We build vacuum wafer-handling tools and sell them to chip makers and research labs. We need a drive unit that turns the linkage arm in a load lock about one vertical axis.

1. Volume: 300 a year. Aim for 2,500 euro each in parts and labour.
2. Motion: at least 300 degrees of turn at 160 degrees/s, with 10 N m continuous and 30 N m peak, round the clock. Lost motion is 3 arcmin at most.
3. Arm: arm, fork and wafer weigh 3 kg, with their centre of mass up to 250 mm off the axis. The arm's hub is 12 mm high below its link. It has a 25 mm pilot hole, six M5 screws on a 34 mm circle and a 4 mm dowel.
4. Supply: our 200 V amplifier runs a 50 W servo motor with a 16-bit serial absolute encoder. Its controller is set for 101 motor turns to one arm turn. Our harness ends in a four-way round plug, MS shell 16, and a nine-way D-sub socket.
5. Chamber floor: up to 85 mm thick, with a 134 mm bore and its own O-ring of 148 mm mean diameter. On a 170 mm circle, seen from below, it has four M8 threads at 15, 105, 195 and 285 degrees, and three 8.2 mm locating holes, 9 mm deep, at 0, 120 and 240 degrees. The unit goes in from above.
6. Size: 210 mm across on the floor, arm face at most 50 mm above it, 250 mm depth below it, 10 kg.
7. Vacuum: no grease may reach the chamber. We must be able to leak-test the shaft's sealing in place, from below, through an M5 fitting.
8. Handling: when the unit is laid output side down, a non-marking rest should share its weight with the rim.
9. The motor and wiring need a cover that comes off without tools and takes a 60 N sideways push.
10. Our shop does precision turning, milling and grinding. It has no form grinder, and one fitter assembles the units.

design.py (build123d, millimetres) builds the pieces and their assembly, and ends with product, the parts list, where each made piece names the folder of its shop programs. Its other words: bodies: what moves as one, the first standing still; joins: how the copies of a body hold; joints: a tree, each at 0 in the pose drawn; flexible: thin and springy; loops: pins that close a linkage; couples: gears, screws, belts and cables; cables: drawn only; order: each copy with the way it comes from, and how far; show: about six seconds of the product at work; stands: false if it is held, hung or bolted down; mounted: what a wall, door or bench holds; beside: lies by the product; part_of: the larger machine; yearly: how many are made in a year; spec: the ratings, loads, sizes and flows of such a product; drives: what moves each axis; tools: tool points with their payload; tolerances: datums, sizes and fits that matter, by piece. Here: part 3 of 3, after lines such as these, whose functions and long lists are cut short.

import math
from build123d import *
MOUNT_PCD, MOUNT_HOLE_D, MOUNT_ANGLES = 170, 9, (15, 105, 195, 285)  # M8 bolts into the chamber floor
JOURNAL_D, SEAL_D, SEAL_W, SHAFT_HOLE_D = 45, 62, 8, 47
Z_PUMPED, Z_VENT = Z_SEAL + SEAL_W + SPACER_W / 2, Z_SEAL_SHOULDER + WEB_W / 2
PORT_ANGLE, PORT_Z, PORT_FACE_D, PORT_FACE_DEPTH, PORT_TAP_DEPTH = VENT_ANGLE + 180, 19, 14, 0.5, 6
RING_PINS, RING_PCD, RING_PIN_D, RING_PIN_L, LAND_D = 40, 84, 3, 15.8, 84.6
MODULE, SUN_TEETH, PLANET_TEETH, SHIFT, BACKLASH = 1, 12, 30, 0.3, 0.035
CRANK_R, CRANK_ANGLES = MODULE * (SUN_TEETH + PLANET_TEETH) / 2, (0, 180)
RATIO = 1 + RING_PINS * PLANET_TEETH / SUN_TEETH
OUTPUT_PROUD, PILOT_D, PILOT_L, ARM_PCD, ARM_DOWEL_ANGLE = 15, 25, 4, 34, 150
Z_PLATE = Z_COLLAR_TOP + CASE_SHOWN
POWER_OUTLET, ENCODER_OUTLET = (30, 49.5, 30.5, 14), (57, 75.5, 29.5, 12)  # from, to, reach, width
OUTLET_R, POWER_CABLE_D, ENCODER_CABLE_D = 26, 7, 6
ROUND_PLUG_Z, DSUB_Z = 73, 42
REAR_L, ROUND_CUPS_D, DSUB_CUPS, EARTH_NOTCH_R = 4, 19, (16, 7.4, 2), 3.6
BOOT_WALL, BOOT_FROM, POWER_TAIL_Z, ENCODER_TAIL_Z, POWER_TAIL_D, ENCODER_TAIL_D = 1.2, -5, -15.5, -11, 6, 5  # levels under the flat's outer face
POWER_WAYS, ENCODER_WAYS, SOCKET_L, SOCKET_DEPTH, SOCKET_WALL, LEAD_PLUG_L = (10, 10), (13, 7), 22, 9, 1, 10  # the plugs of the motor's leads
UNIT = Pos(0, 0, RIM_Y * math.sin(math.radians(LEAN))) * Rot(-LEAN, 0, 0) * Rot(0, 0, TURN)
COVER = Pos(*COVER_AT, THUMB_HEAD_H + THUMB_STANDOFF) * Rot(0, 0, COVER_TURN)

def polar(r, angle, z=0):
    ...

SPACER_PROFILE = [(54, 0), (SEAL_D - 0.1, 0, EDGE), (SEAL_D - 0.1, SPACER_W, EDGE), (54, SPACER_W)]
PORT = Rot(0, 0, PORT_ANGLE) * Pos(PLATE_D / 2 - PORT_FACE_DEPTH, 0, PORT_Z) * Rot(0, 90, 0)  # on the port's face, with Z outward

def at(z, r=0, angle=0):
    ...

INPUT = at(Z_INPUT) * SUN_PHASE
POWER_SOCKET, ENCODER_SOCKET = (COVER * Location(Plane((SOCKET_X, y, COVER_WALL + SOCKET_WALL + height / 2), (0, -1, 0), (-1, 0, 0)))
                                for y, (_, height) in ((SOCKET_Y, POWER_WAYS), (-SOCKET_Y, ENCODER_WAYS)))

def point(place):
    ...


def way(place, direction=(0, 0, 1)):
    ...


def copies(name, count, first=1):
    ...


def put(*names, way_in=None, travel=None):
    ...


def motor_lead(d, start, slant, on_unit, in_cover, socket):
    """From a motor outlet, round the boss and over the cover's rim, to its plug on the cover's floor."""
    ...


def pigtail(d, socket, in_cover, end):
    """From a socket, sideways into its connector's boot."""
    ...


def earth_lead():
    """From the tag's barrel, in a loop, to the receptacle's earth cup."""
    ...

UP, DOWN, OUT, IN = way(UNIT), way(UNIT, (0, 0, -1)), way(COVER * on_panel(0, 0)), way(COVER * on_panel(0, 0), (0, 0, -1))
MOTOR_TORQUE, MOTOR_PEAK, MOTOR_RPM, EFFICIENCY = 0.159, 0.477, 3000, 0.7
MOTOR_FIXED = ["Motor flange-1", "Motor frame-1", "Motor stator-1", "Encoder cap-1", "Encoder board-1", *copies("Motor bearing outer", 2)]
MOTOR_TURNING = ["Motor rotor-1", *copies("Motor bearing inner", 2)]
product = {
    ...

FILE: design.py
    # Against the carrier the cranks turn 40 times and the motor 100 times for each turn of the arm; against the case the motor turns 101 times.
    "couples": [
        {"follows": "disc 1", "drive": "arm axis", "ratio": RING_PINS, "between": ["Disc-1", "Case-1"]},  # both discs roll on the case's pins and so drive the arm
        {"follows": "motor", "drive": "crank 1", "ratio": -PLANET_TEETH / SUN_TEETH, "between": ["Input shaft-1", "Planet-1"]},
        {"follows": "crank 2", "drive": "motor", "ratio": -SUN_TEETH / PLANET_TEETH, "between": ["Planet-2", "Input shaft-1"]},
    ],
    "drives": [{"joint": "arm axis", "by": ["Motor stator-1", "Motor rotor-1"], "rated": round(MOTOR_TORQUE * RATIO * EFFICIENCY, 1), "peak": round(MOTOR_PEAK * RATIO * EFFICIENCY, 1),
                "speed": round(MOTOR_RPM * 6 / RATIO), "brake": False}],
    "tools": [{"on": "Output shaft-1", "at": point(at(-OUTPUT_PROUD, ARM_PCD / 2, ARM_DOWEL_ANGLE)), "payload_kg": 3}],
    # Motor rail: 200 V three-phase, 0.6 A rated and 2 A peak, from the tool's servo amplifier through the power receptacle, its pigtail, the 9 A plug and the 7 mm cable (U, V, W, earth).
    # The earth core goes to the motor's frame, which its two screws bond to the plate; a green-yellow lead takes it on to the stud on the receptacle's shell. The fuses are the amplifier's.
    # Encoder rail: 5 V 0.2 A and 3.6 V backup from the same amplifier through the D-sub, its pigtail, the 8-way plug and the 6 mm shielded cable, which also carries the serial data pair.
    # There is no brake, fan or other sensor. The tool's stop button and lid interlock drop the amplifier's contactor, outside this unit.
    "cables": [
        motor_lead(POWER_CABLE_D, (OUTLET_R, 0, POWER_OUTLET[0] + 4), 0,
                   [(27, 147, 179), (29.5, 134, 168), (31, 112, 160), (31, 85, 155), (32, 56, 149.5), (40, 28, 142.5), (58, 13, 137), (73, 9, 129.5), (85, 5, 115)],
                   [(37, 0, 99), (18, 1, 85), (-3, 2, 70), (-25, 3, 55), (-43.5, 7.5, 40), (-49, 19, 25), (-41.5, 30.5, 13.5)], POWER_SOCKET),
        motor_lead(ENCODER_CABLE_D, (OUTLET_R - 1, 0, ENCODER_OUTLET[0] + 2), 24,
                   [(31.5, 147, 208.5), (36, 138, 197), (36, 129, 182), (36, 116, 169), (37, 92, 161), (37, 62, 156), (42, 32, 150), (58, 17, 143), (74, 15, 133), (88.5, 11.5, 118)],
                   [(38, -15.5, 98), (19, -13, 83), (-3, -10, 66), (-25, -9, 50), (-42.5, -12, 35), (-47, -22, 21), (-40, -31.5, 11)], ENCODER_SOCKET),
        pigtail(POWER_TAIL_D, POWER_SOCKET, [(18, 36, 11), (27, 36, 21), (30.5, 35, 36), (31, 32.5, 54), (31.5, 23, 68.5)], (ROUND_CUPS_D / 2 - 1, ROUND_PLUG_Z, POWER_TAIL_Z)),
        pigtail(ENCODER_TAIL_D, ENCODER_SOCKET, [(17, -36, 8.5), (26.5, -36, 16), (32.5, -32, 28), (35, -22, 38.5)], (1 - DSUB_CUPS[0] / 2, DSUB_Z, ENCODER_TAIL_Z)),
        earth_lead(),
    ],

    "order": [
        # The crank bearings are pressed on by their inner rings, and then slide into their seats: no press force passes their balls.
        {"group": "disc set", "steps": [
            put("Disc-1"),
            put(*copies("Needle cage", 2), way_in=UP, travel=20),
            put(*copies("Crank", 2), way_in=UP, travel=30),
            put(*copies("Needle cage", 2, 3), way_in=UP, travel=50),
            put("Disc-2", way_in=UP, travel=50),
            put(*copies("Thrust washer", 2), way_in=DOWN, travel=20),
            *[put(f"Crank bearing outer-{k}", f"Crank bearing inner-{k}", way_in=DOWN, travel=20) for k in (1, 2)],
            put(*copies("Thrust washer", 2, 3), way_in=UP, travel=40),
            *[put(f"Crank bearing outer-{k}", f"Crank bearing inner-{k}", way_in=UP, travel=40) for k in (3, 4)]]},
        {"group": "reducer", "steps": [
            put("Carrier-1"),
            put(*copies("Circlip", 2), way_in=DOWN, travel=20),
            put("Main bearing outer-1", "Main bearing inner-1", way_in=UP, travel=40),
            put(*copies("Pillar dowel", 2), way_in=UP, travel=20),
            put("Case-1", way_in=UP, travel=60),
            put("@disc set", way_in=UP, travel=50),
            put(*copies("Ring pin", RING_PINS), way_in=UP, travel=50),
            put("Main bearing outer-2", "Main bearing inner-2", way_in=UP, travel=40),
            put("Preload shim-1", way_in=UP, travel=30),
            put("Hold plate-1", way_in=UP, travel=40),
            put(*copies("Pillar screw", 4), way_in=UP, travel=40),
            put(*copies("Crank shim", 2), way_in=UP, travel=30),
            put(*copies("Circlip", 2, 3), way_in=UP, travel=30),
            put(*copies("Planet key", 2)) | {"path": [[4 * v for v in way(UNIT, (1, 0, 0))], [20 * v for v in UP]]},
            put(*copies("Planet", 2), way_in=UP, travel=40),  # each crank stands on a pin through its bore in the carrier, which takes the press force
            *[put(f"Planet clip-{k}", way_in=way(UNIT, polar(1, a)), travel=60) for k, a in zip((1, 2), CRANK_ANGLES)],
            put("Output dowel-1", way_in=DOWN, travel=20),
            put("Output shaft-1", way_in=DOWN, travel=20),
            put(*copies("Output screw", 6), way_in=DOWN, travel=90),
            put("Case dowel-1", way_in=UP, travel=70)]},
        {"group": "flange", "steps": [
            put("Flange-1"),
            put(*copies("Locating pin", 3), way_in=UP, travel=60),
            put("Grease seal-1", way_in=UP, travel=40),
            put("Case O-ring-1", "Passage O-ring-1", way_in=UP, travel=20)]},
        put("@flange"),
        put("@reducer", way_in=UP, travel=100),
        {"group": "plate", "steps": [put("Motor plate-1"), put("Input seal-1", way_in=DOWN, travel=40), put("Case O-ring-2", "Passage O-ring-2", way_in=DOWN, travel=20)]},
        put("@plate", way_in=UP, travel=50),
        put(*copies("Washer", 6), way_in=UP, travel=40),
        put(*copies("Lock washer", 6), way_in=UP, travel=40),
        put(*copies("Case screw", 6), way_in=UP, travel=120),
        # The vacuum seals go in last and in view, over a fitting sleeve, onto a shaft that its bearings already centre.
        put("Vacuum seal-2", way_in=DOWN, travel=60),
        put("Seal spacer-1", way_in=DOWN, travel=60),
        put("Vacuum seal-1", way_in=DOWN, travel=60),
        put("Seal cover-1", way_in=DOWN, travel=40),
        put(*copies("Seal cover screw", 6), way_in=DOWN, travel=40),
        put(*copies("Peg", 2), way_in=DOWN, travel=20),
        put(*copies("Peg screw", 2), way_in=DOWN, travel=40),
        {"group": "motor", "steps": [put(*MOTOR_FIXED, *MOTOR_TURNING), put("Input shaft-1", way_in=DOWN, travel=30), put(*copies("Hub screw", 2), way_in=way(INPUT, (0, 1, 0)), travel=40)]},
        put("@motor", way_in=UP, travel=70),
        put(*copies("Motor screw", 2), way_in=UP, travel=100),
        put(*copies("Grease plug", 2), way_in=UP, travel=40),  # after the charge of grease, nine tenths of the room, which is not drawn
        put(*copies("Post", 3), way_in=UP, travel=120),
        # Both connectors are wired on the bench; each pigtail is then fed through its window, socket first.
        {"group": "receptacle", "steps": [
            put("Power receptacle-1"),
            put("Toothed washer-1", way_in=OUT, travel=20),
            put("Earth screw-1", way_in=OUT, travel=30),
            *[put(name, way_in=IN, travel=20) for name in ("Earth tag-1", "Toothed washer-5", "Earth nut-1", "Power boot-1")]]},
        {"group": "D-sub", "steps": [put("Encoder connector-1"), put("Encoder boot-1", way_in=IN, travel=20)]},
        {"group": "cover", "steps": [
            put("Cover-1"),
            put(*copies("Insert", 4), way_in=way(COVER, (0, 0, -1)), travel=20),
            put("Nut plate-1") | {"path": [[5 * v for v in IN], [100 * v for v in way(COVER)]]},
            put("@receptacle", way_in=OUT, travel=40),
            put("@D-sub", way_in=OUT, travel=40),
            put(*copies("Toothed washer", 3, 2), way_in=OUT, travel=20),
            put(*copies("Receptacle screw", 3), *copies("Screw post", 2), way_in=OUT, travel=40),
            put("Power socket-1", "Encoder socket-1", way_in=way(COVER), travel=120),
            put("Power plug-1", "Encoder plug-1") | {"path": [[(SOCKET_DEPTH + 1) * v for v in way(POWER_SOCKET)], [120 * v for v in way(COVER)]]},
            put(*copies("Thumb screw", 4), way_in=way(COVER, (0, 0, -1)), travel=25)]},
        # For use the cover is then turned over onto the posts, the cables' slack coiled round the boss, and its thumb screws run home
        put("@cover", way_in=way(COVER, (-1, 0, 0)), travel=60),
    ],
    "show": [{"move": {"arm axis": 165}, "seconds": 1.5}, {"move": {"arm axis": -165}, "seconds": 3}, {"move": {"arm axis": 0}, "seconds": 1.5}],
    "stands": False,
    "mounted": ["Flange-1"],
    "beside": ["Cover-1"],
    "part_of": "wafer transfer chamber with its linkage arm",
    "spec": {"grams": 8600,
             "volts": 200, "watts": 50, "mates": [["Flange-1", f"PCD {MOUNT_PCD}"], ["Output shaft-1", f"PCD {ARM_PCD}"], ["Motor plate-1", "M5"]],
             "flows": [{"of": "air", "bar": 1, "in": point(at(Z_PUMPED, (JOURNAL_D + SPACER_PROFILE[0][0]) / 4, PORT_ANGLE)), "out": point(at(Z_PLATE) * PORT * Pos(0, 0, -2)), "bore": 1.5}],
             "loads": [{"joint": "arm axis", "newton_metres": round(MOTOR_PEAK * RATIO * EFFICIENCY)},
                       {"on": "Output shaft-1", "newtons": 160, "way": DOWN}]},  # the air's push on the sealed journal
}
